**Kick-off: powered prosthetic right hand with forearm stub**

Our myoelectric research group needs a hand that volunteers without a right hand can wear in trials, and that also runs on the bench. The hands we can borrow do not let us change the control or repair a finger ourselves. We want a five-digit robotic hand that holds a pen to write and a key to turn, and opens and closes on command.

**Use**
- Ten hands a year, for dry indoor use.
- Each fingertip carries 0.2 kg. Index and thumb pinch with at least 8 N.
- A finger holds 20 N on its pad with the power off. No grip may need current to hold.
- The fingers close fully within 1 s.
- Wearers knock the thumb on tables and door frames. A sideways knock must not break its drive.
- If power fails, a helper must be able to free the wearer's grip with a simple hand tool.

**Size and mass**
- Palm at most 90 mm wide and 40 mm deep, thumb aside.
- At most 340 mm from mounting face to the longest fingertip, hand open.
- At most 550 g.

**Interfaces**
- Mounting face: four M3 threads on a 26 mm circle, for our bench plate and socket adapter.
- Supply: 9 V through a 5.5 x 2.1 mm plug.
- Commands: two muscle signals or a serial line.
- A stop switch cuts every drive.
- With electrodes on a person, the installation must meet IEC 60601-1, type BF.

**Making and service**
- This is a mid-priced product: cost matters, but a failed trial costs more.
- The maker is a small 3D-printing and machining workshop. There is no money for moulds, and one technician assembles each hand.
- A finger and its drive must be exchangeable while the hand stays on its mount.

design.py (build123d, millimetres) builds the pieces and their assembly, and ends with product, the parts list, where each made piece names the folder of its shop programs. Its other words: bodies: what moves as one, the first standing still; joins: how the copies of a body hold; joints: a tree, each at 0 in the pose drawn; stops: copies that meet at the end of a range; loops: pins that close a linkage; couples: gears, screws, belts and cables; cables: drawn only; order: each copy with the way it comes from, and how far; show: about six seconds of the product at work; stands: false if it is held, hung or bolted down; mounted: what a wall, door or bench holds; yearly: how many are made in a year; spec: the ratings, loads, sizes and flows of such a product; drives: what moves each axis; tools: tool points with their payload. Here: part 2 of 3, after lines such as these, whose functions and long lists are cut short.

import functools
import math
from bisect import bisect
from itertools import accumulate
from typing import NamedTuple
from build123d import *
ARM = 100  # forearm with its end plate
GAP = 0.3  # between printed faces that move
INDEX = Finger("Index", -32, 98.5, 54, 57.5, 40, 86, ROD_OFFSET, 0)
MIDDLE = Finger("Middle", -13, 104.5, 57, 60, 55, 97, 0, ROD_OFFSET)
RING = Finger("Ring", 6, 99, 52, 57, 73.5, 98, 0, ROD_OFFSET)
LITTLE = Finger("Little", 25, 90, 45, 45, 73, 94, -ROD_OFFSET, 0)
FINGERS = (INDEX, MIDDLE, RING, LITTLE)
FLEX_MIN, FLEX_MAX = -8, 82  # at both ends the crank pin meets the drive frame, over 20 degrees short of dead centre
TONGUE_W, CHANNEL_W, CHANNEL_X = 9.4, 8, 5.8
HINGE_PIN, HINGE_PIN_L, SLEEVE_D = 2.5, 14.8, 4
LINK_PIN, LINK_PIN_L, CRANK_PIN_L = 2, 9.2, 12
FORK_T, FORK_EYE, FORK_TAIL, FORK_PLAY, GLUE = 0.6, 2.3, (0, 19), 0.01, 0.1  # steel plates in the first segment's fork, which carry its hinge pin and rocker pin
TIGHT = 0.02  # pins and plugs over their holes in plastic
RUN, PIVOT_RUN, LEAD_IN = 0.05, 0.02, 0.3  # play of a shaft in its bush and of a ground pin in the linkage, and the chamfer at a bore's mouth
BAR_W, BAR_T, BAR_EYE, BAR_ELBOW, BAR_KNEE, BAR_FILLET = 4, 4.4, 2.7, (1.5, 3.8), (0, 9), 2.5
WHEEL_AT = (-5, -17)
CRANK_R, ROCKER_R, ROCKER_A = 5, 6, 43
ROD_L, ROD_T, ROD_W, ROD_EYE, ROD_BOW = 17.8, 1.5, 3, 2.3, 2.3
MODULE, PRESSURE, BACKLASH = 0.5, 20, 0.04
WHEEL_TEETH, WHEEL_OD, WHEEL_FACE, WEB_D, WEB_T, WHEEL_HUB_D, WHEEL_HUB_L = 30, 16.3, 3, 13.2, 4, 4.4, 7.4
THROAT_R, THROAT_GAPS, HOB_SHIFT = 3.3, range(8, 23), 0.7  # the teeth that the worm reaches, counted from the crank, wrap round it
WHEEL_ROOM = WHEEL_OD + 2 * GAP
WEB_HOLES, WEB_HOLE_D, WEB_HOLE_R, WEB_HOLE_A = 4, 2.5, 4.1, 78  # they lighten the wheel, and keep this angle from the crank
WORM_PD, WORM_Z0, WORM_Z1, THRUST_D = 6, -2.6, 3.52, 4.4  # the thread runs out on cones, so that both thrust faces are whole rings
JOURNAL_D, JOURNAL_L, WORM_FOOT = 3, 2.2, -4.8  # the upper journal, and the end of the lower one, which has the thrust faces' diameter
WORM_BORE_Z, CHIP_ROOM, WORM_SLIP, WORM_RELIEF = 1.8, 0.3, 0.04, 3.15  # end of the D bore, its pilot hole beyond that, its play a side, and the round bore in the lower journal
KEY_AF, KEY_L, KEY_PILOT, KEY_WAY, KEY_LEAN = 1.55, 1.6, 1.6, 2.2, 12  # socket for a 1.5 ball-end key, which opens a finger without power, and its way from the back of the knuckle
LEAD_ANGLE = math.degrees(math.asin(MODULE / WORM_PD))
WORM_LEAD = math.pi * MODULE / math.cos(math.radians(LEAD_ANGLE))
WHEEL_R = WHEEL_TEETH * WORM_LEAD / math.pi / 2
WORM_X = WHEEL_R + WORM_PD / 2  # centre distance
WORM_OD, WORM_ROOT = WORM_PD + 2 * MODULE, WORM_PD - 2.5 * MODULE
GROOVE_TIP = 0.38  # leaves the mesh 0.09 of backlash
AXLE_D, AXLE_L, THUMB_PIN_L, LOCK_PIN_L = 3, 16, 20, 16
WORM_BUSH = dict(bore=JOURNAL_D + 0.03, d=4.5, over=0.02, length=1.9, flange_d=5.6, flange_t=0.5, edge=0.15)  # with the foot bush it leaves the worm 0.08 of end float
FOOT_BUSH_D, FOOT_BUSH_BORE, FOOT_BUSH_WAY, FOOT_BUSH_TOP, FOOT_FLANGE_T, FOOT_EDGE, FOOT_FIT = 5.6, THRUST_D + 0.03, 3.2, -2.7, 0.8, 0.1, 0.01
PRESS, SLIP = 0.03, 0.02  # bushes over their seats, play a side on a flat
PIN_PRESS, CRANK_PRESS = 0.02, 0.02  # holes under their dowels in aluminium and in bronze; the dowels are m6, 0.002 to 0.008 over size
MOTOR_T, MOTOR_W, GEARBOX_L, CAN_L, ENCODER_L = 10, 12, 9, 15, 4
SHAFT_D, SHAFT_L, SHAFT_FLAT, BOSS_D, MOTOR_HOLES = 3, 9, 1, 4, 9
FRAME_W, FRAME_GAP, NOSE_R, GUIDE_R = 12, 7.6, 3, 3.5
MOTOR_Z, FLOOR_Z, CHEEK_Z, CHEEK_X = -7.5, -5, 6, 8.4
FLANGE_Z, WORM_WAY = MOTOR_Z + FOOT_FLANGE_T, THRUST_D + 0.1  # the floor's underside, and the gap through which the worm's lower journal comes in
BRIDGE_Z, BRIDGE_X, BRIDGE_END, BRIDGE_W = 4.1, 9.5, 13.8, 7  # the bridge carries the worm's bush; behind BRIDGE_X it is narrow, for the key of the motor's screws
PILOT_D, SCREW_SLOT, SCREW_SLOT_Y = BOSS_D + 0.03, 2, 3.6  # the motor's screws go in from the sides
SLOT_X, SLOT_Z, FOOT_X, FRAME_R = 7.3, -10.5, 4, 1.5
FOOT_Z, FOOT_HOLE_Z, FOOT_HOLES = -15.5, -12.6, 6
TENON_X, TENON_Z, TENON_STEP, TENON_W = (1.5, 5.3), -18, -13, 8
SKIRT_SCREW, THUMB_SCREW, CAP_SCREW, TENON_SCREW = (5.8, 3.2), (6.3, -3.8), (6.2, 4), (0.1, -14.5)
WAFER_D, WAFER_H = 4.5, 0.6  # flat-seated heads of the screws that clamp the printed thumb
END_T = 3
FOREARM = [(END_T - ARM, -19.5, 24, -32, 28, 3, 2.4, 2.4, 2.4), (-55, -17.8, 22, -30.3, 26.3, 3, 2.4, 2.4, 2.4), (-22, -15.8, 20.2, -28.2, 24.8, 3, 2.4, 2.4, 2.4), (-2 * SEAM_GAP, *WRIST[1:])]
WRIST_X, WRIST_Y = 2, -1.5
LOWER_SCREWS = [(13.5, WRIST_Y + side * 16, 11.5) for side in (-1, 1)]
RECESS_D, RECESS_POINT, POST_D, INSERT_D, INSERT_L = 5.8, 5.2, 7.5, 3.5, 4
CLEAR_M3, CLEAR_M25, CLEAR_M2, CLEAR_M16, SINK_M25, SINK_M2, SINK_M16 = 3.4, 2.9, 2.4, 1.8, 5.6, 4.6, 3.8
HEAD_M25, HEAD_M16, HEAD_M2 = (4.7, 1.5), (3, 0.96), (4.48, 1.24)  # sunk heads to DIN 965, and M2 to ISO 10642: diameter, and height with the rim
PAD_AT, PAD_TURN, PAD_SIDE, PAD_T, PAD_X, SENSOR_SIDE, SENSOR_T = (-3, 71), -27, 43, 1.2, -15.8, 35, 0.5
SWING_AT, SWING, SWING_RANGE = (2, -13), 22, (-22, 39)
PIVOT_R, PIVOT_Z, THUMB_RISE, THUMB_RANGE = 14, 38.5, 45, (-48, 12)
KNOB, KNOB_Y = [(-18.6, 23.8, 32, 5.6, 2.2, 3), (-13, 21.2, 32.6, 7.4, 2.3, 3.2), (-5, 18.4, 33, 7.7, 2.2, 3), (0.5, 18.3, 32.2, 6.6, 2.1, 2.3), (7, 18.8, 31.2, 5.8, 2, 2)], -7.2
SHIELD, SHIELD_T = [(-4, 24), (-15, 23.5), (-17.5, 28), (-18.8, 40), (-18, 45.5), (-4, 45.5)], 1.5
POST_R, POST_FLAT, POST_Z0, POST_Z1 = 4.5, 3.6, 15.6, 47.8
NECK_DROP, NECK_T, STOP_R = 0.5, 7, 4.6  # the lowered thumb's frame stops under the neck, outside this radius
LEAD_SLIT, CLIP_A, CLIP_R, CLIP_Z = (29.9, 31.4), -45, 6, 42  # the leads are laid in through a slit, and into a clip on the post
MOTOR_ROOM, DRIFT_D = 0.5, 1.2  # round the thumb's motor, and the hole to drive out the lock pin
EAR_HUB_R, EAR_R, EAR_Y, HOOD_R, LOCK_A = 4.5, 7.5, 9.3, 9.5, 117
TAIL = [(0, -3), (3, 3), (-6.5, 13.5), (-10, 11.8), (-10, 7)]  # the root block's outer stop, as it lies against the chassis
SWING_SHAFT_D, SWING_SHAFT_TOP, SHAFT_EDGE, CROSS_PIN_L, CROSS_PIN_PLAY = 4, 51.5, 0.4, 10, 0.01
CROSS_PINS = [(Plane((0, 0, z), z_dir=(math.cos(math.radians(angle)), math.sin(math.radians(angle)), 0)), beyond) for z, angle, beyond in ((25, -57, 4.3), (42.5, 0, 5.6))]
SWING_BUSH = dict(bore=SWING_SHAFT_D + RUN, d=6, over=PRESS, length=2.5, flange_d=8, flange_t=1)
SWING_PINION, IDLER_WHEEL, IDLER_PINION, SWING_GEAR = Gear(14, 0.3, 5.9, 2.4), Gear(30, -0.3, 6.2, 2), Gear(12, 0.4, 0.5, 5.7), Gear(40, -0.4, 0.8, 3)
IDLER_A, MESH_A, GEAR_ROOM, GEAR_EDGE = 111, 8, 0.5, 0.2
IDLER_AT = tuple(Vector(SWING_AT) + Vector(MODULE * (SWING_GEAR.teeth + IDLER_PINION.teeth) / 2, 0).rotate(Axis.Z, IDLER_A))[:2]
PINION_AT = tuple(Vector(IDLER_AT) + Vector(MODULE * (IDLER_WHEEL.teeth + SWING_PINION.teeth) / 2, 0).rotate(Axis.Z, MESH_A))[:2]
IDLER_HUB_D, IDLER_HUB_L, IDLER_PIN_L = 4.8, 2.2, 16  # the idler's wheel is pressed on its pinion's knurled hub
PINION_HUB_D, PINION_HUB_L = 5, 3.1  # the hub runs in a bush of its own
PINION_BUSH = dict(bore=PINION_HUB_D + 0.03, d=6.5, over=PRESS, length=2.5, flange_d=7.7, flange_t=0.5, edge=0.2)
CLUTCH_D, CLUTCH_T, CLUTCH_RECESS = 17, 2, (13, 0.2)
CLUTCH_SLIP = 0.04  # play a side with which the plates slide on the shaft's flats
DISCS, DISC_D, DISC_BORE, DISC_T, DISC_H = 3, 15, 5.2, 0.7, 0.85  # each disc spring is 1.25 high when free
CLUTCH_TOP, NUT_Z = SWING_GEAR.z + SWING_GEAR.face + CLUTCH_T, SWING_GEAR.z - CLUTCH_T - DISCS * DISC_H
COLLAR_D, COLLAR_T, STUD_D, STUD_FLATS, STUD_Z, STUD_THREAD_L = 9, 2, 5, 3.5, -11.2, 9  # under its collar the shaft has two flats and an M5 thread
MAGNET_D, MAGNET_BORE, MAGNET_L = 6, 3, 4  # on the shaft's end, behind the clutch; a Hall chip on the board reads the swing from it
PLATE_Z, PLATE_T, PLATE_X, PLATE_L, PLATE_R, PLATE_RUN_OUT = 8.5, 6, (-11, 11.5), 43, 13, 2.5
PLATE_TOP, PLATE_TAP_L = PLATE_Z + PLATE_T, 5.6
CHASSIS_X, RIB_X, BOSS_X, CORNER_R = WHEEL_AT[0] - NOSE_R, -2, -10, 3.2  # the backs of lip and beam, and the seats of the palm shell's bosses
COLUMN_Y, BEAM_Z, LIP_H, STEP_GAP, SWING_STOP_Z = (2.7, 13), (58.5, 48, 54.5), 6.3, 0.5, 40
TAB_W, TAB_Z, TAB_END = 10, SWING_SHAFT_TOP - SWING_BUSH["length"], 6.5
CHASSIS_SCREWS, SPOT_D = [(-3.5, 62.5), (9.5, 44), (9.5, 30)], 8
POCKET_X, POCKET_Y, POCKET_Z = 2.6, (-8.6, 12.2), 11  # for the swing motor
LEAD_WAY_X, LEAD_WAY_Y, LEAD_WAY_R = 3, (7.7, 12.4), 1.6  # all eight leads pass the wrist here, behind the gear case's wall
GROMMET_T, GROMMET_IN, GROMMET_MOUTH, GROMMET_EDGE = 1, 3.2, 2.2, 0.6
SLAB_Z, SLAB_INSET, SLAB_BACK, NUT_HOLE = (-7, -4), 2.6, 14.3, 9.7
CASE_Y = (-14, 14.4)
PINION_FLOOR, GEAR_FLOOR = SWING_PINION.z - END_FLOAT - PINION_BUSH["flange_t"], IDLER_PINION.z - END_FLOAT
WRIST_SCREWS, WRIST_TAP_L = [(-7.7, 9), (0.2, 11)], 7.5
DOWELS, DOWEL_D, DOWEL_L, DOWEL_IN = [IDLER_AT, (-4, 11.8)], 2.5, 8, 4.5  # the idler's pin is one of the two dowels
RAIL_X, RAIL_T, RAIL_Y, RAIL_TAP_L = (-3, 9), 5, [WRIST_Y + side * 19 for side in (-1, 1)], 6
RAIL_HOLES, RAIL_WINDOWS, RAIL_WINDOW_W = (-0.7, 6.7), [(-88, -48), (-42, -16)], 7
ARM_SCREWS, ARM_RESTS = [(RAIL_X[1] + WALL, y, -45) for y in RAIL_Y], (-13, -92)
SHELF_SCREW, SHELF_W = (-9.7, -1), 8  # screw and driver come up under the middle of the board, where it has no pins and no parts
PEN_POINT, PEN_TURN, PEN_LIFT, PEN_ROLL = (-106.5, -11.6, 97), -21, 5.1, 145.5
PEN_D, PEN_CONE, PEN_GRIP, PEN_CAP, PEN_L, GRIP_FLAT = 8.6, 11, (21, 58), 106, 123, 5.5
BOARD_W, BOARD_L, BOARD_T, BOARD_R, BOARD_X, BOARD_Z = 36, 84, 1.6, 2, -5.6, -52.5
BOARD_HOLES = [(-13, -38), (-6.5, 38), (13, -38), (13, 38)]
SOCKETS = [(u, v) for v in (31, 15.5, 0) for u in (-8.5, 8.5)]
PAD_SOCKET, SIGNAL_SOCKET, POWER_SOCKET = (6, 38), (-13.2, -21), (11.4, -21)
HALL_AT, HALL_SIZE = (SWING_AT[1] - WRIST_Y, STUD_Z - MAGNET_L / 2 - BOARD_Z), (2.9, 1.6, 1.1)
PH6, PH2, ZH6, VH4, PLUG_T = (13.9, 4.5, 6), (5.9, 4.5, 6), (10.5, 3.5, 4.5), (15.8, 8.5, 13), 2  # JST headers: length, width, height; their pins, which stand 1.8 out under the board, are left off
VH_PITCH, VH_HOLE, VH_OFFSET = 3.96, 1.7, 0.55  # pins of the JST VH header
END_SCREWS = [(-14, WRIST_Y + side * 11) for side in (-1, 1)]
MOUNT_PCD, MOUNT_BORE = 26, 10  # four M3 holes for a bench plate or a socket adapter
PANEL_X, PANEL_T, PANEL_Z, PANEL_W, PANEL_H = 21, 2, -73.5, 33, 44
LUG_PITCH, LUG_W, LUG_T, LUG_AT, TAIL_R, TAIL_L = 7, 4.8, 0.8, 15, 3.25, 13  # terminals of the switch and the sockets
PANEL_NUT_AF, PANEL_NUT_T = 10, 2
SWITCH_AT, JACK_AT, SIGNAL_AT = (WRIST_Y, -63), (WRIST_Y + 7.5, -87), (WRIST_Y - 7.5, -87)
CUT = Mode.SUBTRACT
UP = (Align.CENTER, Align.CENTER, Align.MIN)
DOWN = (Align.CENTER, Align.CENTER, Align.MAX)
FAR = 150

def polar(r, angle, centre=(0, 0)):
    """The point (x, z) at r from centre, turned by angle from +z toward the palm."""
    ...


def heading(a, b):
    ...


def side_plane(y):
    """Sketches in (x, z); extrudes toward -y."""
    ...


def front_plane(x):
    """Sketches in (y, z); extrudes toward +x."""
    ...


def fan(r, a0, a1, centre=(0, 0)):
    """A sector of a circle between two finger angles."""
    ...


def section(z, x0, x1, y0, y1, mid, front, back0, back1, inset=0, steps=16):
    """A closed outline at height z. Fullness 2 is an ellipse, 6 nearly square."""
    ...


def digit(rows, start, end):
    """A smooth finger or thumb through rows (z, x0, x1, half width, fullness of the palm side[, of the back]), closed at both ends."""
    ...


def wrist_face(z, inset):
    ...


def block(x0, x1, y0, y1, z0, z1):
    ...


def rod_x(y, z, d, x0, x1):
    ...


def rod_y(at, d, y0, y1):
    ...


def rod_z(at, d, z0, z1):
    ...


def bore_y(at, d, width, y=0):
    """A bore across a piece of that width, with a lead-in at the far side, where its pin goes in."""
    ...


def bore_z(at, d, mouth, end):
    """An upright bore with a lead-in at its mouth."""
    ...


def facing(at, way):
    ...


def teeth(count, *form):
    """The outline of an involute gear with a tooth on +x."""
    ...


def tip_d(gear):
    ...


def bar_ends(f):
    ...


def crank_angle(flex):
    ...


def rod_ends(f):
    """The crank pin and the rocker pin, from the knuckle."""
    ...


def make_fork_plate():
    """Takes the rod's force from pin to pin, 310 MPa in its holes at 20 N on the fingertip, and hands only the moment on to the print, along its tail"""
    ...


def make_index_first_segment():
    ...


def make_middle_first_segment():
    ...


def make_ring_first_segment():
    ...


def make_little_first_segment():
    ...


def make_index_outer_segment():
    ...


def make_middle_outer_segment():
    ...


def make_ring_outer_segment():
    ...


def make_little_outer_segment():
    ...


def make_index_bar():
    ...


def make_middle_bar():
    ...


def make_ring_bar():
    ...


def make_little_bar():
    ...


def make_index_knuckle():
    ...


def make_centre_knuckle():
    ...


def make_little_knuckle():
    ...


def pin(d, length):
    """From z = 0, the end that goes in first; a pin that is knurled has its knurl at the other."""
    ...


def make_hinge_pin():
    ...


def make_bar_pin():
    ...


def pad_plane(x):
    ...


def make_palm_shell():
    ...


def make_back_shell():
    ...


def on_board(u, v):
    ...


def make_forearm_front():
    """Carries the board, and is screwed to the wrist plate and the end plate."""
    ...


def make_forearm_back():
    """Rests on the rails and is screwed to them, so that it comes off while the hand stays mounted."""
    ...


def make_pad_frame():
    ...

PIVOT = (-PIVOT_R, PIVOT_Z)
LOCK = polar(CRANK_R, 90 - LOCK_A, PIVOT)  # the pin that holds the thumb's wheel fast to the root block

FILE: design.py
def make_thumb_root():
    """A post on the swing shaft with a rounded heel and a forked head. The thumb points to -x."""
    cheek = FRAME_W / 2 + GAP
    with BuildPart() as part:
        add(Plane((0, KNOB_Y, 0), x_dir=(0, 0, 1), z_dir=(1, 0, 0)) * digit(KNOB, (3, "dome"), (5, "dome")))
        add(rod_z((0, 0), 2 * POST_R, POST_Z0, POST_Z1))
        add(block(-30, -POST_FLAT, -EAR_Y - 0.2, 20, 0, FAR), mode=CUT)  # room for the thumb
        with BuildSketch(side_plane(-EAR_Y)) as shield:  # hides the joint from the thumb side
            Polygon(*SHIELD[::-1], align=None)
            fillet(shield.vertices(), 2.5)
        extrude(amount=SHIELD_T)
        with BuildSketch(side_plane(0)):  # way of the leads, behind the heel
            with Locations((-10.6, 28.4)):
                SlotOverall(10.5, 6)
        extrude(amount=EAR_Y + SHIELD_T + 0.3, mode=CUT)
        with BuildSketch(Plane.XY.offset(26.6)):  # they come up through the heel
            with Locations((-10.4, -EAR_Y - SHIELD_T - 0.95)):
                RectangleRounded(8, 2.3, 0.6)
        extrude(amount=7, mode=CUT)
        add(block(-30, -10, -EAR_Y - SHIELD_T - 2.1, 0, *LEAD_SLIT), mode=CUT)
        add(block(-30, -10, -EAR_Y - SHIELD_T - 2.1, -EAR_Y - SHIELD_T, LEAD_SLIT[0], PIVOT_Z), mode=CUT)
        with BuildSketch(side_plane(0)):  # ears
            with Locations(PIVOT):
                Circle(EAR_HUB_R)
            add(fan(EAR_R, -95, 45, PIVOT))
        extrude(amount=EAR_Y, both=True)
        with BuildSketch(Plane.XY.offset(PIVOT_Z - NECK_DROP)):  # neck between post and ears
            Polygon((-12, -EAR_Y - 0.5), (-3.5, -EAR_Y - 0.5), (1, -POST_R + 0.4), (1, POST_R - 0.4), (-8, EAR_Y - 0.3), (-12, EAR_Y - 0.3), align=None)
        extrude(amount=NECK_T)
        with BuildSketch(Plane.XY.offset(SWING_STOP_Z).rotated((0, 0, -SWING - SWING_RANGE[1]))):  # tail that stops the swing at its outer end
            Polygon(*TAIL, align=None)
        extrude(amount=PIVOT_Z - NECK_DROP + NECK_T - SWING_STOP_Z)
        with BuildSketch(Plane.XZ.rotated((0, 0, CLIP_A))):  # clip of the leads, open above
            with Locations((POST_R - 1, CLIP_Z - 1.5)):
                Rectangle(CLIP_R - POST_R + 3, 5.2, align=Align.MIN)
            with Locations((CLIP_R, CLIP_Z + 3)):
                SlotOverall(6, 1.4, rotation=90, mode=CUT)
        extrude(amount=1, both=True)
        with BuildSketch(side_plane(0)):  # hood over the wheel
            add(fan(HOOD_R, -90, 65, PIVOT))
        extrude(amount=FRAME_GAP / 2 - GAP, both=True)
        for y0, y1, reach in ((FRAME_GAP / 2 - GAP, cheek, 12), (-cheek, GAP - FRAME_GAP / 2, 12), (0.1 - cheek, cheek - 0.1, 8.3)):  # ways of the frame's cheeks
            with BuildSketch(side_plane(y1)):
                add(fan(reach, 12, 275, PIVOT))
                with Locations((PIVOT[0], PIVOT_Z - NECK_DROP)):
                    Rectangle(20, 20, align=Align.MIN, mode=CUT)
                with Locations(PIVOT):
                    Circle(NOSE_R + GAP)
                add(fan(STOP_R, 200, 285, PIVOT))
            extrude(amount=y1 - y0, mode=CUT)
        add(rod_y(PIVOT, WHEEL_ROOM, -WEB_T / 2 - 0.2, WEB_T / 2 + 0.2), mode=CUT)
        add(rod_y(PIVOT, AXLE_D - TIGHT, -12, 12), mode=CUT)
        add(rod_y(LOCK, LINK_PIN - TIGHT, -LOCK_PIN_L / 2 - 1, 12), mode=CUT)
        add(rod_y(LOCK, DRIFT_D, -12, 0), mode=CUT)
        add(rod_z((0, 0), SWING_SHAFT_D + RUN, 0, FAR), mode=CUT)
        for plane, beyond in CROSS_PINS:
            add(plane * rod_z((0, 0), LINK_PIN - TIGHT, -beyond - 2, 14), mode=CUT)
    return part.part


# ---- Drives


FRAME_END = WORM_X + MOTOR_T / 2
FRAME_BACK = [(FRAME_END, FLANGE_Z), (FRAME_END, FLOOR_Z), (BRIDGE_END, FLOOR_Z), (BRIDGE_END, CHEEK_Z)]


def finger_frame_sketch():
    """The cheeks are cut back for the crank pin, and stop it at both ends of its way; their noses keep the rod's eye against the wheel."""
    ends = [(crank_angle(flex), side) for flex, side in ((FLEX_MIN, -90), (FLEX_MAX, 90))]
    stops = [[polar(r, angle, polar(LINK_PIN / 2, angle + side)) for r in (0, GUIDE_R, 12)] for angle, side in ends]
    with BuildSketch() as sketch:
        Polygon((-NOSE_R, FOOT_Z), (FOOT_X, FOOT_Z), (FOOT_X, FLANGE_Z), *FRAME_BACK, (-NOSE_R, CHEEK_Z), align=None)
        Polygon(*stops[0][::2], (-12, 0), *stops[1][::-2], align=None, mode=CUT)
        Circle(GUIDE_R)
        for corner in ((FOOT_X, FLANGE_Z), stops[0][1], stops[1][1]):
            fillet(sketch.vertices().sort_by_distance(corner)[0], FRAME_R)
    return sketch.sketch


def thumb_frame_sketch():
    """The cheeks' palm-side edge lies flat under the root block's neck when the thumb is fully lowered."""
    lean = math.tan(math.radians(-THUMB_RISE - THUMB_RANGE[0]))
    with BuildSketch() as sketch:
        Polygon((TENON_X[0], TENON_Z), (TENON_X[1], TENON_Z), (TENON_X[1], FLANGE_Z), *FRAME_BACK, (NECK_DROP + CHEEK_Z * lean, CHEEK_Z), (NECK_DROP, 0), (TENON_X[0], 0), align=None)
        Circle(NOSE_R)
        for corner in (polar(NOSE_R, -12), polar(NOSE_R, 210)):
            fillet(sketch.vertices().sort_by_distance(corner)[0], FRAME_R)
    return sketch.sketch


def drive_frame(profile, axle, screws):
    """Two cheeks that carry the wheel's axle, between a floor for the worm's foot bush and a bridge for its upper bush. Both seats are reamed in line."""
    with BuildPart() as part:
        extrude(side_plane(0) * profile, amount=FRAME_W / 2, both=True)
        add(block(CHEEK_X, FAR, -FAR, FAR, FLOOR_Z, BRIDGE_Z), mode=CUT)
        for x, z0, z1 in ((SLOT_X, SLOT_Z, FAR), (FAR, FLOOR_Z, BRIDGE_Z)):  # room for the wheel, and for the worm
            with BuildSketch(front_plane(x)):
                with Locations((0, (z0 + z1) / 2)):
                    RectangleRounded(FRAME_GAP, z1 - z0, FRAME_R)
            extrude(amount=-2 * FAR, mode=CUT)
        for side in (-1, 1):
            add(block(BRIDGE_X, FAR, *sorted((side * BRIDGE_W / 2, side * FAR)), BRIDGE_Z, FAR), mode=CUT)
            add(block(WORM_X - SCREW_SLOT / 2, WORM_X + SCREW_SLOT / 2, *sorted((side * SCREW_SLOT_Y, side * FAR)), MOTOR_Z, FLOOR_Z), mode=CUT)
        add(bore_y((0, 0), axle, FRAME_W), mode=CUT)
        for at in screws:
            add(rod_y(at, 2, -FRAME_W, FRAME_W), mode=CUT)  # M2
        add(rod_z((WORM_X, 0), FOOT_BUSH_D, MOTOR_Z, 0), mode=CUT)
        add(block(SLOT_X, WORM_X, -WORM_WAY / 2, WORM_WAY / 2, MOTOR_Z, 0), mode=CUT)
        add(rod_z((WORM_X, 0), WORM_BUSH["d"], 0, CHEEK_Z), mode=CUT)
    return part.part


def make_finger_frame():
    with BuildPart() as part:
        add(drive_frame(finger_frame_sketch(), AXLE_D - PIN_PRESS, [SKIRT_SCREW]))
        for side in (-1, 1):
            add(rod_x(side * FOOT_HOLES / 2, FOOT_HOLE_Z, 2, -10, 10), mode=CUT)  # M2
    return part.part


def make_thumb_frame():
    with BuildPart() as part:
        add(drive_frame(thumb_frame_sketch(), AXLE_D + PIVOT_RUN, [CAP_SCREW, THUMB_SCREW]))
        for side in (-1, 1):
            add(block(-FAR, FAR, *sorted((side * TENON_W / 2, side * FAR)), -FAR, TENON_STEP), mode=CUT)
        add(rod_x(0, TENON_SCREW[1], 2, -10, 10), mode=CUT)  # M2
    return part.part


def shaft_section(play, d=SHAFT_D, flats=(SHAFT_FLAT,)):
    """A round with flats at these places along x."""
    with BuildSketch() as sketch:
        Circle(d / 2 + play)
        with Locations(*[(flat + math.copysign(play + 2, flat), 0) for flat in flats]):
            Rectangle(4, 4, mode=CUT)
    return sketch.sketch


def make_worm():
    """Single start, right hand. It runs in a bush at each end and floats on the motor's flat, so the gearbox gives it torque and nothing else."""
    r0, r1, cone, top = WORM_ROOT / 2, WORM_OD / 2 + 0.1, (WORM_OD - THRUST_D) / 2, WORM_Z1 + JOURNAL_L
    widen, pilot = (r1 - r0) * math.tan(math.radians(PRESSURE)), (SHAFT_D / 2 + SHAFT_FLAT) / 2
    groove = Face(Wire.make_polygon([(r0, 0, -GROOVE_TIP / 2), (r1, 0, -GROOVE_TIP / 2 - widen), (r1, 0, GROOVE_TIP / 2 + widen), (r0, 0, GROOVE_TIP / 2)]))
    turn = Solid.sweep(groove, Wire([Edge.make_helix(WORM_LEAD, WORM_LEAD, WORM_PD / 2)]), is_frenet=True)
    with BuildPart() as part:
        with BuildSketch(Plane.XZ) as blank:
            Polygon((0, WORM_FOOT), (THRUST_D / 2, WORM_FOOT), (THRUST_D / 2, WORM_Z0), (WORM_OD / 2, WORM_Z0 + cone), (WORM_OD / 2, WORM_Z1 - cone),
                    (THRUST_D / 2, WORM_Z1), (JOURNAL_D / 2, WORM_Z1), (JOURNAL_D / 2, top), (0, top), align=None)
            chamfer(blank.vertices().group_by(Axis.Y)[-1].sort_by(Axis.X)[-1], LEAD_IN)
            chamfer(blank.vertices().group_by(Axis.Y)[0].sort_by(Axis.X)[-1], FOOT_EDGE)
        revolve(axis=Axis.Z)
        for k in range(-3, 3):
            add(Pos(0, 0, k * WORM_LEAD) * turn, mode=CUT)
        extrude(Pos(0, 0, WORM_BORE_Z) * shaft_section(WORM_SLIP), amount=10, dir=(0, 0, -1), mode=CUT)
        with Locations((SHAFT_FLAT - pilot, 0, WORM_BORE_Z + CHIP_ROOM)):  # the D bore's pilot hole, with its drill's point
            Cylinder(pilot, 1, align=DOWN, mode=CUT)
            Cone(pilot, 0, 0.6 * pilot, align=UP, mode=CUT)
        add(rod_z((0, 0), WORM_RELIEF, WORM_FOOT, WORM_Z0), mode=CUT)
        add(rod_z((0, 0), KEY_PILOT, 0, top), mode=CUT)
        with BuildSketch(Plane.XY.offset(top)):
            RegularPolygon(KEY_AF / 2, 6, major_radius=False)
        extrude(amount=-KEY_L, mode=CUT)
    return part.part


def make_foot_bush():
    """The worm's lower bearing, across and along its axis; it centres the motor too. It slides into the frame's floor from below, and the motor's screws clamp its flange there with 800 N, against 133 N of thrust."""
    seat, bore = (FOOT_BUSH_D - FOOT_FIT) / 2, FOOT_BUSH_BORE / 2
    with BuildPart() as part:
        with BuildSketch(Plane.XZ) as profile:
            Polygon((PILOT_D / 2, MOTOR_Z), (MOTOR_W / 2, MOTOR_Z), (MOTOR_W / 2, FLANGE_Z), (seat, FLANGE_Z), (seat, FOOT_BUSH_TOP), (bore, FOOT_BUSH_TOP), (bore, WORM_FOOT),
                    (FOOT_BUSH_WAY / 2, WORM_FOOT), (FOOT_BUSH_WAY / 2, FLANGE_Z), (PILOT_D / 2, FLANGE_Z), align=None)
            chamfer(profile.vertices().group_by(Axis.Y)[-1], WORM_BUSH["edge"])
        revolve(axis=Axis.Z)
        Box(MOTOR_T, FAR, FAR, mode=Mode.INTERSECT)
        with BuildSketch(Plane.XY.offset(MOTOR_Z)):  # notches for the screws
            with PolarLocations(SCREW_SLOT_Y + 2.5, 2, 90):
                SlotOverall(5, SCREW_SLOT)
        extrude(amount=FOOT_FLANGE_T, mode=CUT)
    return part.part


def worm_reach(z, r=WORM_OD / 2):
    """How near the worm comes to the wheel's axis, at z from the wheel's middle plane."""
    return WORM_X - math.sqrt(r * r - z * z)


def generated(side, x, z):
    """The point of the upper (1) or lower (-1) flank of a gap on +x that the worm's thread touches at (x, z), as it rolls past like a rack."""
    r, slope, rise = math.hypot(WORM_X - x, z), math.tan(math.radians(PRESSURE)), WORM_LEAD / 2 / math.pi
    y = side * (WORM_LEAD / 4 + BACKLASH / 2 - (r - WORM_PD / 2) * slope) + rise * math.asin(z / r)
    touch = (WHEEL_R - x) / (side * slope * (WORM_X - x) / r + rise * z / r**2)
    return Vector(x, touch, z).rotate(Axis.Z, math.degrees((y - touch) / WHEEL_R))


def throat_flank(side, z):
    """Root, foot, middle and mouth of a gap's flank at z."""
    foot, middle, mouth = (generated(side, x, z) for x in (worm_reach(z), WHEEL_R + 0.2 * MODULE, WHEEL_R + 1.1 * MODULE))
    return Vector(worm_reach(z, WORM_OD / 2 + MODULE / 4), foot.Y, z), foot, middle, mouth


def gap_section(z):
    upper, lower = throat_flank(1, z), throat_flank(-1, z)
    with BuildLine(mode=Mode.PRIVATE) as line:
        ThreePointArc(*upper[1:])
        ThreePointArc(*lower[1:])
        Polyline(upper[1], upper[0], lower[0], lower[1])
        Line(upper[-1], lower[-1])
    return line.wire()


def gap_angle(k):
    return (k + 0.5) * 360 / WHEEL_TEETH


def web_holes():
    return [polar(WEB_HOLE_R, WEB_HOLE_A - 90 + k * (360 - 2 * WEB_HOLE_A) / (WEB_HOLES - 1)) for k in range(WEB_HOLES)]


def make_worm_wheel():
    """Throated bronze wheel: the hardened worm bears on lines across its teeth, with 380 MPa at the rated torque and 690 at the peak if one tooth takes it all."""
    # The hob can't cut a throat, so it leaves the teeth thick, and a disc cutter hollows the gaps that work
    twist = math.degrees(WHEEL_FACE * math.tan(math.radians(LEAD_ANGLE)) / WHEEL_R)
    gap = Solid.make_loft([gap_section(k * (WHEEL_FACE + GAP) / 6) for k in range(-3, 4)])
    with BuildPart() as part:
        add(Solid.extrude_linear_with_rotation(Pos(0, 0, -WHEEL_FACE / 2) * Rot(0, 0, -twist / 2) * teeth(WHEEL_TEETH, HOB_SHIFT, LEAD_ANGLE, WHEEL_OD / 2), (0, 0, 0), (0, 0, WHEEL_FACE), twist))
        Torus(WHEEL_R + THROAT_R, THROAT_R - MODULE, mode=CUT)
        add([Rot(0, 0, gap_angle(k)) * gap for k in THROAT_GAPS], mode=CUT)
        Cylinder(WEB_D / 2, WEB_T)
        Cylinder(WHEEL_HUB_D / 2, WHEEL_HUB_L)
        with Locations((0, 0, WHEEL_HUB_L / 2)):
            CounterSinkHole((AXLE_D + PIVOT_RUN) / 2, (AXLE_D + PIVOT_RUN) / 2 + LEAD_IN, WHEEL_HUB_L, 90)
        with Locations((CRANK_R, 0)):
            Hole((LINK_PIN - CRANK_PRESS) / 2)
        with Locations(*web_holes()):
            Hole(WEB_HOLE_D / 2)
    return part.part


def rod_sketch():
    """Two eyes on a shank that bows away from the wheel's hub."""
    with BuildSketch() as sketch:
        with BuildLine(mode=Mode.PRIVATE) as spine:
            ThreePointArc((0, 0), (-ROD_BOW, ROD_L / 2), (0, ROD_L))
        SlotArc(spine.edge(), ROD_W)
        with Locations((0, 0), (0, ROD_L)):
            Circle(ROD_EYE)
        fillet(sketch.vertices().filter_by(lambda v: 1 < v.Y < ROD_L - 1), 1)
    return sketch.sketch


def make_pull_rod():
    with BuildPart() as part:
        extrude(rod_sketch(), amount=ROD_T, dir=(0, 0, 1))
        for y, d in ((0, LINK_PIN), (ROD_L, HINGE_PIN)):
            with Locations((0, y)):
                Hole((d + PIVOT_RUN) / 2)
    return part.part


def flanged_bush(bore, d, over, length, flange_d, flange_t, edge=LEAD_IN):
    """The flange lies under z = 0."""
    with BuildPart() as part:
        Cylinder((d + over) / 2, length, align=UP)
        chamfer(part.edges().filter_by(GeomType.CIRCLE).sort_by(Axis.Z)[-1], edge)
        Cylinder(flange_d / 2, flange_t, align=DOWN)
        with Locations(facing((0, 0, -flange_t), (0, 0, -1))):
            CounterSinkHole(bore / 2, bore / 2 + edge, length + flange_t, 90)
    return part.part


def make_worm_bush():
    return flanged_bush(**WORM_BUSH)


def make_swing_bush():
    return flanged_bush(**SWING_BUSH)


def make_pinion_bush():
    return flanged_bush(**PINION_BUSH)


def make_hinge_sleeve():
    with BuildPart() as part:
        Cylinder((SLEEVE_D + PRESS) / 2, TONGUE_W + GAP)
        chamfer(part.edges().filter_by(GeomType.CIRCLE), LEAD_IN)
        Hole((HINGE_PIN + PIVOT_RUN) / 2)
    return part.part


def plain_gear(gear, bore):
    with BuildPart() as part:
        extrude(teeth(gear.teeth, gear.shift), amount=gear.face, dir=(0, 0, 1))
        with Locations((0, 0, gear.face), Rot(180, 0, 0)):
            CounterSinkHole(bore / 2, bore / 2 + GEAR_EDGE, gear.face, 90)
    return part.part


def make_swing_gear():
    """It turns freely on its shaft, and drives it through the clutch plates."""
    return plain_gear(SWING_GEAR, STUD_D + RUN)


def make_idler_wheel():
    return plain_gear(IDLER_WHEEL, IDLER_HUB_D)


def make_idler_pinion():
    """It turns on a fixed pin. Its wheel is pressed home against the ends of its teeth; that closes the bore, which is then reamed to size again."""
    top, bore = IDLER_PINION.face + IDLER_HUB_L, DOWEL_D + PIVOT_RUN
    with BuildPart() as part:
        Cylinder((IDLER_HUB_D + TIGHT) / 2, top, align=UP)
        chamfer(part.edges().filter_by(GeomType.CIRCLE).sort_by(Axis.Z)[-1], GEAR_EDGE)
        extrude(teeth(IDLER_PINION.teeth, IDLER_PINION.shift), amount=IDLER_PINION.face, dir=(0, 0, 1))
        with Locations((0, 0, top)):
            CounterSinkHole(bore / 2, bore / 2 + GEAR_EDGE, top, 90)
    return part.part


def make_clutch_plate():
    """Its friction ring lies at z = 0."""
    with BuildPart() as part:
        Cylinder(CLUTCH_D / 2, CLUTCH_T, align=DOWN)
        Cylinder(CLUTCH_RECESS[0] / 2, CLUTCH_RECESS[1], align=DOWN, mode=CUT)
        extrude(shaft_section(CLUTCH_SLIP, STUD_D, (-STUD_FLATS / 2, STUD_FLATS / 2)), amount=CLUTCH_T, dir=(0, 0, -1), mode=CUT)
    return part.part


def make_swing_pinion():
    """It floats on the motor's flat, between the chassis and its bush."""
    mouth = SHAFT_D / 2 + LEAD_IN
    with BuildPart() as part:
        Cylinder(PINION_HUB_D / 2, PINION_HUB_L, align=DOWN)
        chamfer(part.edges().filter_by(GeomType.CIRCLE).sort_by(Axis.Z)[0], LEAD_IN)
        extrude(teeth(SWING_PINION.teeth, SWING_PINION.shift), amount=SWING_PINION.face, dir=(0, 0, 1))
        extrude(shaft_section(SLIP), amount=10, both=True, mode=CUT)
        with Locations((0, 0, SWING_PINION.face)):
            Cone(SHAFT_FLAT, mouth, mouth - SHAFT_FLAT, align=DOWN, mode=CUT)
    return part.part


def make_swing_shaft():
    """From below: the magnet's spigot, the clutch's stud and collar, and the journal that carries the root block."""
    spigot, stud, collar, journal, bottom = (MAGNET_BORE - RUN) / 2, STUD_D / 2, COLLAR_D / 2, SWING_SHAFT_D / 2, STUD_Z - MAGNET_L
    with BuildPart() as part:
        with BuildSketch(Plane.XZ) as profile:
            Polygon((0, bottom), (spigot, bottom), (spigot, STUD_Z), (stud, STUD_Z), (stud, CLUTCH_TOP), (collar, CLUTCH_TOP), (collar, CLUTCH_TOP + COLLAR_T), (journal, CLUTCH_TOP + COLLAR_T),
                    (journal, SWING_SHAFT_TOP), (0, SWING_SHAFT_TOP), align=None)
            chamfer([profile.vertices().sort_by_distance(at)[0] for at in ((spigot, bottom), (stud, STUD_Z), (journal, SWING_SHAFT_TOP))], SHAFT_EDGE)
        revolve(axis=Axis.Z)
        for side in (-1, 1):
            add(block(*sorted((side * STUD_FLATS / 2, side * 5)), -5, 5, -FAR, CLUTCH_TOP), mode=CUT)
        for plane, _ in CROSS_PINS:
            add(plane * rod_z((0, 0), LINK_PIN + CROSS_PIN_PLAY, -5, 5), mode=CUT)
    return part.part


# ---- The metal frame


def foot_holes():
    return [(f.y + f.shift + side * FOOT_HOLES / 2, f.z + WHEEL_AT[1] + FOOT_HOLE_Z) for f in FINGERS for side in (-1, 1)]


def beam_top(rise=0):
    """Corners (y, z) of the beam's upper edge, which steps under the feet of the four drives; from the little finger to the index."""
    index, middle, ring, little = (f.y + f.shift for f in FINGERS)
    half = FRAME_W / 2 + STEP_GAP
    edges = [index - FRAME_W / 2, middle - half, middle + half, ring + half, little + FRAME_W / 2]
    return [(y, f.z + WHEEL_AT[1] + FOOT_Z + rise) for k, f in enumerate(FINGERS) for y in edges[k:k + 2]][::-1]


def milled_outline(*corners):
    """An outline whose corners run anticlockwise; the inside ones are rounded for the cutter."""
    inside = [b for a, b, c in zip(corners[-1:] + corners, corners, corners[1:] + corners) if (b[0] - a[0]) * (c[1] - b[1]) < (b[1] - a[1]) * (c[0] - b[0])]
    with BuildSketch() as sketch:
        Polygon(*corners, align=None)
        fillet([sketch.vertices().sort_by_distance(at)[0] for at in inside], CORNER_R)
    return sketch.sketch


def chassis_sketch(rise, *web):
    """Base, column and beam in (y, z), with the corners of a web under the beam."""
    top, (y0, y1) = beam_top(rise), (WRIST_Y - PLATE_L / 2, WRIST_Y + PLATE_L / 2)
    return milled_outline((COLUMN_Y[0], PLATE_TOP), (y0, PLATE_TOP), (y0, PLATE_Z), (y1, PLATE_Z), (y1, PLATE_TOP), (COLUMN_Y[1], PLATE_TOP),
                          (COLUMN_Y[1], BEAM_Z[1]), (top[0][0], BEAM_Z[2]), *top, (top[-1][0], BEAM_Z[0]), *web)


def rib_sketch():
    return chassis_sketch(0, (COLUMN_Y[0], BEAM_Z[0]))


def web_sketch():
    """The web carries the lug and the lip of the drives; its edge stops the root block's ear at the inner end of the swing, and its back the block's tail at the outer end."""
    tab, stop = SWING_AT[1] - TAB_W / 2, SWING_AT[1] + EAR_Y
    return chassis_sketch(LIP_H, (tab, BEAM_Z[0]), (tab, TAB_Z), (stop, TAB_Z), (stop, SWING_STOP_Z), (COLUMN_Y[0], SWING_STOP_Z))


def lead_way(wider=0, start=LEAD_WAY_X, end=20):
    with BuildSketch() as sketch:
        with Locations((start, sum(LEAD_WAY_Y) / 2)):
            RectangleRounded(end - start, LEAD_WAY_Y[1] - LEAD_WAY_Y[0] + 2 * wider, LEAD_WAY_R + wider, align=(Align.MIN, Align.CENTER))
    return sketch.sketch


def base_sketch():
    with BuildSketch() as sketch:
        with Locations((sum(PLATE_X) / 2, WRIST_Y)):
            Rectangle(PLATE_X[1] - PLATE_X[0], PLATE_L)
        fillet(sketch.vertices().group_by(Axis.X)[0], PLATE_R)
        chamfer(sketch.vertices().group_by(Axis.X)[-1], 2)
        add(lead_way(), mode=CUT)
    return sketch.sketch


def make_chassis():
    """Both seats of the swing shaft's bushes are reamed in line."""
    front, back = PLATE_X
    with BuildPart() as part:
        for sketch, x in ((web_sketch(), CHASSIS_X), (rib_sketch(), RIB_X)):
            extrude(front_plane(front) * sketch, amount=x - front, dir=(1, 0, 0))
        add(block(front, TAB_END, SWING_AT[1] - TAB_W / 2, SWING_AT[1] + TAB_W / 2, TAB_Z, TAB_Z + SWING_BUSH["length"]))
        with BuildSketch(Plane.XY.offset(PLATE_Z)):  # the base is rounded to the wrist
            Rectangle(FAR, FAR)
            add(base_sketch(), mode=CUT)
        extrude(amount=PLATE_T + PLATE_RUN_OUT, mode=CUT)
        extrude(Pos(0, 0, PLATE_Z) * base_sketch(), amount=PLATE_T, dir=(0, 0, 1))
        with BuildSketch(front_plane(POCKET_X)):  # pocket of the swing motor, open to the back
            with Locations((sum(POCKET_Y) / 2, POCKET_Z + 5)):
                RectangleRounded(POCKET_Y[1] - POCKET_Y[0], 10, CORNER_R)
        extrude(amount=20, mode=CUT)
        with Locations(*[facing((front, y, z), (-1, 0, 0)) for y, z in foot_holes()]):
            CounterSinkHole(CLEAR_M2 / 2, SINK_M2 / 2, CHASSIS_X - front, 90)
        with Locations(*[facing((front, y, z), (-1, 0, 0)) for y, z in CHASSIS_SCREWS]):
            CounterBoreHole(CLEAR_M25 / 2, SPOT_D / 2, BOSS_X - front, RIB_X - front)
        add(rod_z(SWING_AT, SWING_BUSH["d"], PLATE_Z, BEAM_Z[0]), mode=CUT)
        with Locations(Pos(*PINION_AT, PLATE_Z) * Rot(180, 0, 0)):
            Hole(PILOT_D / 2, PLATE_T)
            with GridLocations(0, MOTOR_HOLES, 1, 2):
                CounterSinkHole(CLEAR_M16 / 2, SINK_M16 / 2, PLATE_T, 90)
        for at in WRIST_SCREWS:
            add(rod_z(at, 3, PLATE_Z, PLATE_Z + WRIST_TAP_L + 1), mode=CUT)  # M3
        for at in DOWELS:
            add(bore_z(at, DOWEL_D - PIN_PRESS, PLATE_Z, PLATE_TOP + 1), mode=CUT)
        for _, y, z in LOWER_SCREWS:
            add(rod_x(y, z, 2.5, back - PLATE_TAP_L, 20), mode=CUT)  # M2.5
    return part.part


def slab_sketch():
    """The wrist's own outline, flat at the back."""
    with BuildSketch() as sketch:
        add(wrist_face(0, SLAB_INSET))
        with Locations((SLAB_BACK, 0)):
            Rectangle(20, FAR, align=(Align.MIN, Align.CENTER), mode=CUT)
    return sketch.sketch


def case_sketch():
    """What rises from the slab to the chassis: the walls round the gears, and a stand for the screws."""
    return milled_outline((-20, CASE_Y[0]), (20, CASE_Y[0]), (20, LEAD_WAY_Y[0]), (LEAD_WAY_X, LEAD_WAY_Y[0]), (LEAD_WAY_X, CASE_Y[1]), (-20, CASE_Y[1]))

def gear_pockets():
    """Centre, diameter and floor of the pockets of the first stage, the second stage and the clutch."""
    gears = (PINION_AT, SWING_PINION, PINION_FLOOR), (IDLER_AT, IDLER_WHEEL, PINION_FLOOR), (IDLER_AT, IDLER_PINION, GEAR_FLOOR), (SWING_AT, SWING_GEAR, GEAR_FLOOR)
    return [*((at, tip_d(gear) + 2 * GEAR_ROOM, floor) for at, gear, floor in gears), (SWING_AT, CLUTCH_D + 2 * GEAR_ROOM, SLAB_Z[1])]


def rail_screws():
    return [(x, y) for y in RAIL_Y for x in RAIL_HOLES]


def make_wrist_plate():
    """The case of the swing gears, whose walls keep the leads off them. It is dowelled and screwed under the chassis, which is its lid, and stands on the rails."""
    bottom, top = SLAB_Z
    with BuildPart() as part:
        extrude(Pos(0, 0, bottom) * slab_sketch(), amount=PLATE_Z - bottom, dir=(0, 0, 1))
        with BuildSketch(Plane.XY.offset(top)):
            Rectangle(FAR, FAR)
            add(case_sketch(), mode=CUT)
        extrude(amount=PLATE_Z - top, mode=CUT)
        for at, d, floor in gear_pockets():
            add(rod_z(at, d, floor, PLATE_Z), mode=CUT)
        extrude(Pos(0, 0, bottom) * lead_way(GROMMET_T + GLUE, LEAD_WAY_X - GLUE), amount=GROMMET_IN, dir=(0, 0, 1), mode=CUT)  # seat of the grommet
        add(rod_z(SWING_AT, NUT_HOLE, bottom, top), mode=CUT)
        add(bore_z(PINION_AT, PINION_BUSH["d"], PINION_FLOOR, bottom), mode=CUT)
        for at, mouth in zip(DOWELS, (GEAR_FLOOR, PLATE_Z)):
            add(bore_z(at, DOWEL_D + PIVOT_RUN, mouth, bottom), mode=CUT)
        for at in WRIST_SCREWS:
            add(rod_z(at, CLEAR_M3, bottom, PLATE_Z), mode=CUT)
        with Locations(*[(*at, top) for at in rail_screws()]):
            CounterSinkHole(CLEAR_M25 / 2, SINK_M25 / 2, top - bottom, 90)
        add(rod_z(SHELF_SCREW, 2.5, bottom, bottom + PLATE_TAP_L), mode=CUT)  # M2.5
    return part.part


def make_lead_grommet():
    """Keeps the leads off the wrist plate's edges. They are laid in one by one through its narrow mouth, and stay. Its flange lies under z = 0."""
    with BuildPart() as part:
        extrude(lead_way(GROMMET_T), amount=GROMMET_IN - GLUE, dir=(0, 0, 1))
        extrude(lead_way(2 * GROMMET_T, LEAD_WAY_X + GLUE), amount=GROMMET_T, dir=(0, 0, -1))
        add(block(SLAB_BACK, FAR, -FAR, FAR, -FAR, FAR), mode=CUT)
        extrude(lead_way(0, LEAD_WAY_X + GROMMET_T, SLAB_BACK - 1.5 * GROMMET_T), amount=GROMMET_IN, both=True, mode=CUT)
        fillet([edge for face in part.faces().filter_by(Axis.Z) for wire in face.inner_wires() for edge in wire.edges()], GROMMET_EDGE)
        with Locations((SLAB_BACK, sum(LEAD_WAY_Y) / 2)):
            Box(6 * GROMMET_T, GROMMET_MOUTH, FAR, mode=CUT)
    return part.part


def make_rail():
    ends = END_T - ARM, SLAB_Z[0]
    with BuildPart() as part:
        add(block(*RAIL_X, -RAIL_T / 2, RAIL_T / 2, *ends))
        with BuildSketch(side_plane(0)):
            for z0, z1 in RAIL_WINDOWS:
                with Locations((sum(RAIL_X) / 2, (z0 + z1) / 2)):
                    SlotOverall(z1 - z0, RAIL_WINDOW_W, rotation=90)
        extrude(amount=RAIL_T, both=True, mode=CUT)
        for x in RAIL_HOLES:
            add(rod_z((x, 0), 2.5, ends[0], ends[0] + RAIL_TAP_L + 1), mode=CUT)  # M2.5
            add(rod_z((x, 0), 2.5, ends[1] - RAIL_TAP_L - 1, ends[1]), mode=CUT)
        add(rod_x(0, ARM_SCREWS[0][2], 2.5, RAIL_X[1] - PLATE_TAP_L, 20), mode=CUT)  # M2.5
    return part.part


def mount_holes():
    return [polar(MOUNT_PCD / 2, 90 * k, (WRIST_X, WRIST_Y)) for k in range(4)]


def end_face():
    return Face(section(0, *FOREARM[0][1:]))


def make_end_plate():
    with BuildPart() as part:
        extrude(end_face(), amount=END_T, dir=(0, 0, 1))
        with Locations((WRIST_X, WRIST_Y)):
            Hole(MOUNT_BORE / 2)
        with Locations(*mount_holes()):
            Hole(1.5)  # M3
        with Locations(*[Pos(*at) * Rot(180, 0, 0) for at in END_SCREWS + rail_screws()]):
            CounterSinkHole(CLEAR_M25 / 2, SINK_M25 / 2, END_T, 90)
    return part.part


def make_control_board():
    with BuildPart() as part:
        with BuildSketch():
            RectangleRounded(BOARD_W, BOARD_L, BOARD_R)
            with Locations(*BOARD_HOLES):
                Circle(1.35, mode=CUT)
            with Locations((POWER_SOCKET[0] - VH_OFFSET, POWER_SOCKET[1])), GridLocations(0, VH_PITCH, 1, 4):
                Circle(VH_HOLE / 2, mode=CUT)
        extrude(amount=BOARD_T)
    return part.part


# ---- Bought parts


def make_gearmotor():
    """Gearbox, can and Hall encoder; the shaft leaves along +z."""
    with BuildPart() as part:
        Box(MOTOR_T, MOTOR_W, GEARBOX_L, align=DOWN)
        with BuildSketch(Plane.XY.offset(-GEARBOX_L)):
            Circle(MOTOR_W / 2)
            Rectangle(MOTOR_T, 20, mode=Mode.INTERSECT)
        extrude(amount=-CAN_L - ENCODER_L)
        with Locations((0, 0, -GEARBOX_L - CAN_L)):
            Box(20, 20, 1, align=DOWN, mode=CUT)
            Cylinder(2.5, 1, align=DOWN)
        Cylinder(BOSS_D / 2, 0.7, align=UP)
        add(rod_z((0, 0), SHAFT_D + 0.04, -4, 1), mode=CUT)
        with GridLocations(0, MOTOR_HOLES, 1, 2):
            Hole(0.8, 3)
    return part.part


def make_motor_shaft():
    with BuildPart() as part:
        add(rod_z((0, 0), SHAFT_D, -3.95, 1.9))
        extrude(shaft_section(0), amount=SHAFT_L, dir=(0, 0, 1))
    return part.part


def ring(bore, d, length):
    with BuildPart() as part:
        Cylinder(d / 2, length, align=DOWN)
        Hole(bore / 2)
    return part.part


def make_disc_spring():
    """Its bore's edge bears on the nut at z = 0."""
    with BuildPart() as part:
        with BuildSketch(Plane.XZ):
            Polygon((DISC_BORE / 2, 0), (DISC_D / 2, DISC_H - DISC_T), (DISC_D / 2, DISC_H), (DISC_BORE / 2, DISC_T), align=None)
        revolve(axis=Axis.Z)
    return part.part


def make_clutch_nut():
    with BuildPart() as part:
        with BuildSketch():
            RegularPolygon(4, 6, major_radius=False)
        extrude(amount=4.7)
        Cylinder(3.75, 6.2, align=UP)
        Hole(STUD_D / 2)
    return part.part


def screw(d, length, head_d, head_h, kind):
    """A "cap", "pan" or "sunk" screw; the shank points to -z, and a sunk head lies under z = 0."""
    with BuildPart() as part:
        Cylinder(d / 2, length, align=DOWN)
        chamfer(part.edges().filter_by(GeomType.CIRCLE).sort_by(Axis.Z)[0], d / 8)
        if kind == "sunk":
            add(Solid.make_cone(d / 2, d / 2 + head_h, head_h, Plane.XY.offset(-head_h)) & rod_z((0, 0), head_d, -head_h, 0))
        else:
            Cylinder(head_d / 2, head_h, align=UP)
            fillet(part.edges().filter_by(GeomType.CIRCLE).sort_by(Axis.Z)[-1], head_h * (0.55 if kind == "pan" else 0.1))
        with BuildSketch(Plane.XY.offset(0 if kind == "sunk" else head_h)):
            if kind == "pan":
                Rectangle(0.9 * d, d / 4)
                Rectangle(d / 4, 0.9 * d)
            else:
                RegularPolygon(d * {"cap": 0.38, "sunk": 0.3}[kind], 6, major_radius=False)
        extrude(amount=-min(0.45 * d, 0.8 * head_h), mode=CUT)
    return part.part


def under_face(d, head, sink):
    """How far a DIN 965 head lies under the face that it is sunk in."""
    return (sink - d) / 2 - head[1]


def socket(length, width, height):
    """A shrouded header, with a key slot."""
    with BuildPart() as part:
        Box(length, width, height, align=UP)
        with Locations((0, 0, 1.5)):
            Box(length - 1.2, width - 1.2, height, align=UP, mode=CUT)
        with Locations((0, width / 2, 3)):
            Box(1.5, 2, height, align=UP, mode=CUT)
    return part.part


def plug(length, width, height):
    with BuildPart() as part:
        with Locations((0, 0, 1.5)):
            Box(length - 1.2 + TIGHT, width - 1.2 + TIGHT, height - 1, align=UP)
        with Locations((0, width / 2 - 0.6, 3.2)):
            Box(1.3, 1.2, height - 2.7, align=UP)
        with Locations((0, 0, height)):
            Box(length, width, PLUG_T, align=UP)
    return part.part


def make_switch():
    with BuildPart() as part:
        Box(19, 12.7, 11, align=DOWN)
        Box(21, 15, 2, align=UP)
        with BuildSketch(Plane.XZ):
            Polygon((-8.3, 2), (8.3, 2), (8.3, 5.1), (0, 3.3), (-8.3, 3.1), align=None)
        extrude(amount=5, both=True)
        with Locations((0, 0, -11)), GridLocations(LUG_PITCH, 0, 2, 1):
            Box(LUG_T, LUG_W, 6.1, align=DOWN)
    return part.part


def panel_socket(mouth):
    with BuildPart() as part:
        Cylinder(5, 2, align=UP)
        Cylinder(4, 8, align=DOWN)
        Cylinder(TAIL_R, TAIL_L, align=DOWN)
        with Locations((0, 0, 2)):
            Hole(mouth / 2, 9)
    return part.part


def make_panel_nut():
    with BuildPart() as part:
        with BuildSketch():
            RegularPolygon(PANEL_NUT_AF / 2, 6, major_radius=False, rotation=30)
            Circle(4, mode=CUT)
        extrude(amount=PANEL_NUT_T)
    return part.part


def make_swing_sensor():
    with BuildPart() as part:
        Box(*HALL_SIZE, align=UP)
    return part.part


def make_pad_sensor():
    with BuildPart() as part:
        with BuildSketch():
            RectangleRounded(SENSOR_SIDE, SENSOR_SIDE, 1)
        extrude(amount=SENSOR_T)
    return part.part


# ---- The pen


def revolved(*points):
    """A solid about z through points (r, z)."""
    with BuildPart() as part:
        with BuildSketch(Plane.XZ):
            Polygon((0, points[0][1]), *points, (0, points[-1][1]), align=None)
        revolve(axis=Axis.Z)
    return part.part


def make_pen_point():
    return revolved((0.9, 0), (3.4, PEN_CONE))


def make_pen_grip():
    start, end = PEN_GRIP
    with BuildPart() as part:
        with BuildSketch(Plane.XY.offset(PEN_CONE)) as sketch:
            RegularPolygon(2 * GRIP_FLAT, 3)
            fillet(sketch.vertices(), 2)
        extrude(amount=end - PEN_CONE)
        add(revolved((3.4, PEN_CONE), (6, start - 3), (10, start + 4), (10, end)), mode=Mode.INTERSECT)
    return part.part


def make_pen_barrel():
    return revolved((PEN_D / 2, PEN_GRIP[1]), (PEN_D / 2, PEN_CAP))


def make_pen_clip():
    with BuildPart() as part:
        add(block(-6.4, -4.6, -3.2, 3.2, PEN_CAP - 32, PEN_L - 5))
    return part.part


def make_pen_cap():
    with BuildPart() as part:
        add(revolved((4.5, PEN_CAP), (4.5, PEN_L - 6), (3.5, PEN_L - 6), (3.5, PEN_L - 0.5), (3, PEN_L)))
        with BuildSketch(Plane.XY.offset(PEN_CAP)):  # loop of the clip
            with Locations((-3.8, 0)):
                RectangleRounded(7.6, 8.8, 1.2)
        extrude(amount=2.5)
        add(make_pen_clip(), mode=CUT)
    return part.part


# ---- Places


HAND = Pos(0, 0, ARM)
ROOT = HAND * Pos(*SWING_AT) * Rot(0, 0, SWING)
THUMB_DRIVE = ROOT * Pos(PIVOT[0], 0, PIVOT[1]) * Rot(0, 90 + THUMB_RISE, 0)
THUMB_AT = THUMB_DRIVE * Rot(180, 0, 0)
PEN = HAND * Pos(PEN_POINT) * Rot(0, 0, PEN_TURN) * Rot(0, 90 - PEN_LIFT, 0) * Rot(0, 0, PEN_ROLL)
SWING_MOTOR = HAND * Pos(*PINION_AT, POCKET_Z) * Rot(180, 0, 0)


def turned(at, angle, y=0):
    return Pos(at[0], y, at[1]) * Rot(0, -angle, 0)


def across(at, y, length=0):
    """For a round piece from z = 0: along +y, with its middle at y."""
    return Pos(at[0], y - length / 2, at[1]) * Rot(-90, 0, 0)


def knuckle_at(f):
    return HAND * Pos(0, f.y, f.z)


def first_at(f):
    return knuckle_at(f) * turned((0, 0), f.flex)


def outer_at(f):
    return first_at(f) * turned((0, f.first), f.curl)


def drive_at(f):
    return knuckle_at(f) * turned(WHEEL_AT, 0, f.shift)


DRIVES = [(drive_at(f), crank_angle(f.flex)) for f in FINGERS] + [(THUMB_DRIVE, 180 - LOCK_A + THUMB_RISE)]  # each with its crank's angle


def wheel_at(drive, crank):
    return drive * Rot(90, 0, 0) * Rot(0, 0, 90 + crank)


def worm_at(drive, crank):
    return drive * Pos(WORM_X, 0, 0) * Rot(0, 0, 180 - WHEEL_TEETH * (crank + 90))


def bar_at(f):
    return knuckle_at(f) * turned(bar_ends(f)[0], heading(*bar_ends(f)), BAR_W / 2) * Rot(90, 0, 0)


def rod_at(f):
    return knuckle_at(f) * turned(rod_ends(f)[0], heading(*rod_ends(f)), f.rod_y + ROD_T / 2) * Rot(90, 0, 0)


def from_back(x, y, z):
    """For a screw, insert or socket that faces the back of the hand."""
    return HAND * Plane((x, y, z), x_dir=(0, 1, 0), z_dir=(1, 0, 0)).location


def meshed(gear, turn, other, angle):
    """How the other gear is turned, if it lies at this angle from a gear with this turn."""
    return angle + 180 + (180 + gear.teeth * (angle - turn)) / other.teeth


def header_at(at, turn=0):
    return from_back(BOARD_X + BOARD_T, *on_board(*at)) * Rot(0, 0, turn)


IDLER_TURN = meshed(SWING_GEAR, SWING, IDLER_PINION, IDLER_A)
GEAR = ROOT * Pos(0, 0, SWING_GEAR.z)
IDLER = HAND * Pos(*IDLER_AT, IDLER_PINION.z) * Rot(0, 0, IDLER_TURN)
PINION = HAND * Pos(*PINION_AT, SWING_PINION.z) * Rot(0, 0, meshed(IDLER_WHEEL, IDLER_TURN, SWING_PINION, MESH_A))
MOTOR_SCREWS = [Pos(0, side * MOTOR_HOLES / 2, 0) for side in (-1, 1)]
SWITCH = from_back(PANEL_X, *SWITCH_AT) * Rot(0, 0, 90)
LEAD_HEADERS, SIGNAL_HEADER, PAD_HEADER, POWER_HEADER = [header_at(at) for at in SOCKETS], header_at(SIGNAL_SOCKET, 90), header_at(PAD_SOCKET), header_at(POWER_SOCKET, 90)

if __name__ == "__main__":
    motor, motor_shaft, worm, wheel = make_gearmotor(), make_motor_shaft(), make_worm(), make_worm_wheel()
    frame, centre_knuckle, pull_rod = make_finger_frame(), make_centre_knuckle(), make_pull_rod()
    worm_bush, swing_bush, sleeve = make_worm_bush(), make_swing_bush(), make_hinge_sleeve()
    foot_bush, clutch_plate, disc, rail = make_foot_bush(), make_clutch_plate(), make_disc_spring(), make_rail()
    insert, panel_nut = ring(2.5, INSERT_D, INSERT_L), make_panel_nut()
    hinge_pin, link_pin, fork_plate = make_hinge_pin(), make_bar_pin(), make_fork_plate()
    crank_pin, axle, cross_pin = pin(LINK_PIN, CRANK_PIN_L), pin(AXLE_D, AXLE_L), pin(LINK_PIN, CROSS_PIN_L)
    motor_screw, swing_screw, skirt_screw, thumb_screw = screw(1.6, 4, 3, 1.6, "cap"), screw(1.6, 4, *HEAD_M16, "sunk"), screw(2, 4, *HEAD_M2, "sunk"), screw(2, 4, WAFER_D, WAFER_H, "pan")
    frame_screw, end_screw, rail_screw = screw(2, 10, *HEAD_M2, "sunk"), screw(2.5, 6, *HEAD_M25, "sunk"), screw(2.5, 8, *HEAD_M25, "sunk")
    sunk_m25, sunk_m16 = under_face(2.5, HEAD_M25, SINK_M25), under_face(1.6, HEAD_M16, SINK_M16)
    cap_screw, wrist_screw = screw(2.5, 12, 4.5, 2.5, "cap"), screw(3, 20, 5.5, 3, "cap")
    pan_screw, long_screw = screw(2.5, 6, 5, 2.1, "pan"), screw(2.5, 8, 5, 2.1, "pan")
    socket6, plug6 = socket(*PH6), plug(*PH6)
    assembly = Compound(children=[
        HAND * make_palm_shell(),  # Palm shell-1
        HAND * make_back_shell(),  # Back shell-1
        HAND * make_forearm_front(),  # Forearm front-1
        HAND * make_forearm_back(),  # Forearm back-1
        Pos(0, 0, 0) * make_end_plate(),  # End plate-1
        HAND * pad_plane(PAD_X).location * make_pad_frame(),  # Pad frame-1
        HAND * pad_plane(PAD_X - PAD_T).location * make_pad_sensor(),  # Pad sensor-1
        HAND * make_chassis(),  # Chassis-1
        HAND * make_wrist_plate(),  # Wrist plate-1
        HAND * Pos(0, 0, SLAB_Z[0]) * make_lead_grommet(),  # Lead grommet-1
        HAND * Pos(*DOWELS[0], PLATE_Z + DOWEL_IN - IDLER_PIN_L) * pin(DOWEL_D, IDLER_PIN_L),  # Idler pin-1
        HAND * Pos(*DOWELS[1], PLATE_Z + DOWEL_IN - DOWEL_L) * pin(DOWEL_D, DOWEL_L),  # Wrist dowel-1
        *[HAND * Pos(*at, SLAB_Z[0]) * Rot(180, 0, 0) * wrist_screw for at in WRIST_SCREWS],  # Wrist screw
        *[HAND * Pos(0, y) * rail for y in RAIL_Y],  # Rail
        *[HAND * Pos(*at, SLAB_Z[1] - sunk_m25) * rail_screw for at in rail_screws()],  # Rail screw
        *[Pos(*at, sunk_m25) * Rot(180, 0, 0) * rail_screw for at in rail_screws()],  # Rail screw
        first_at(INDEX) * make_index_first_segment(),  # Index first segment-1
        first_at(MIDDLE) * make_middle_first_segment(),  # Middle first segment-1
        first_at(RING) * make_ring_first_segment(),  # Ring first segment-1
        first_at(LITTLE) * make_little_first_segment(),  # Little first segment-1
        *[first_at(f) * side_plane(y).location * fork_plate for f in FINGERS for y in (-TONGUE_W / 2 - GAP, TONGUE_W / 2 + GAP + FORK_T)],  # Fork plate
        outer_at(INDEX) * make_index_outer_segment(),  # Index outer segment-1
        outer_at(MIDDLE) * make_middle_outer_segment(),  # Middle outer segment-1
        outer_at(RING) * make_ring_outer_segment(),  # Ring outer segment-1
        outer_at(LITTLE) * make_little_outer_segment(),  # Little outer segment-1
        bar_at(INDEX) * make_index_bar(),  # Index bar-1
        bar_at(MIDDLE) * make_middle_bar(),  # Middle bar-1
        bar_at(RING) * make_ring_bar(),  # Ring bar-1
        bar_at(LITTLE) * make_little_bar(),  # Little bar-1
        knuckle_at(INDEX) * make_index_knuckle(),  # Index knuckle-1
        *[knuckle_at(f) * centre_knuckle for f in (MIDDLE, RING)],  # Centre knuckle
        knuckle_at(LITTLE) * make_little_knuckle(),  # Little knuckle-1
        ROOT * make_thumb_root(),  # Thumb root-1
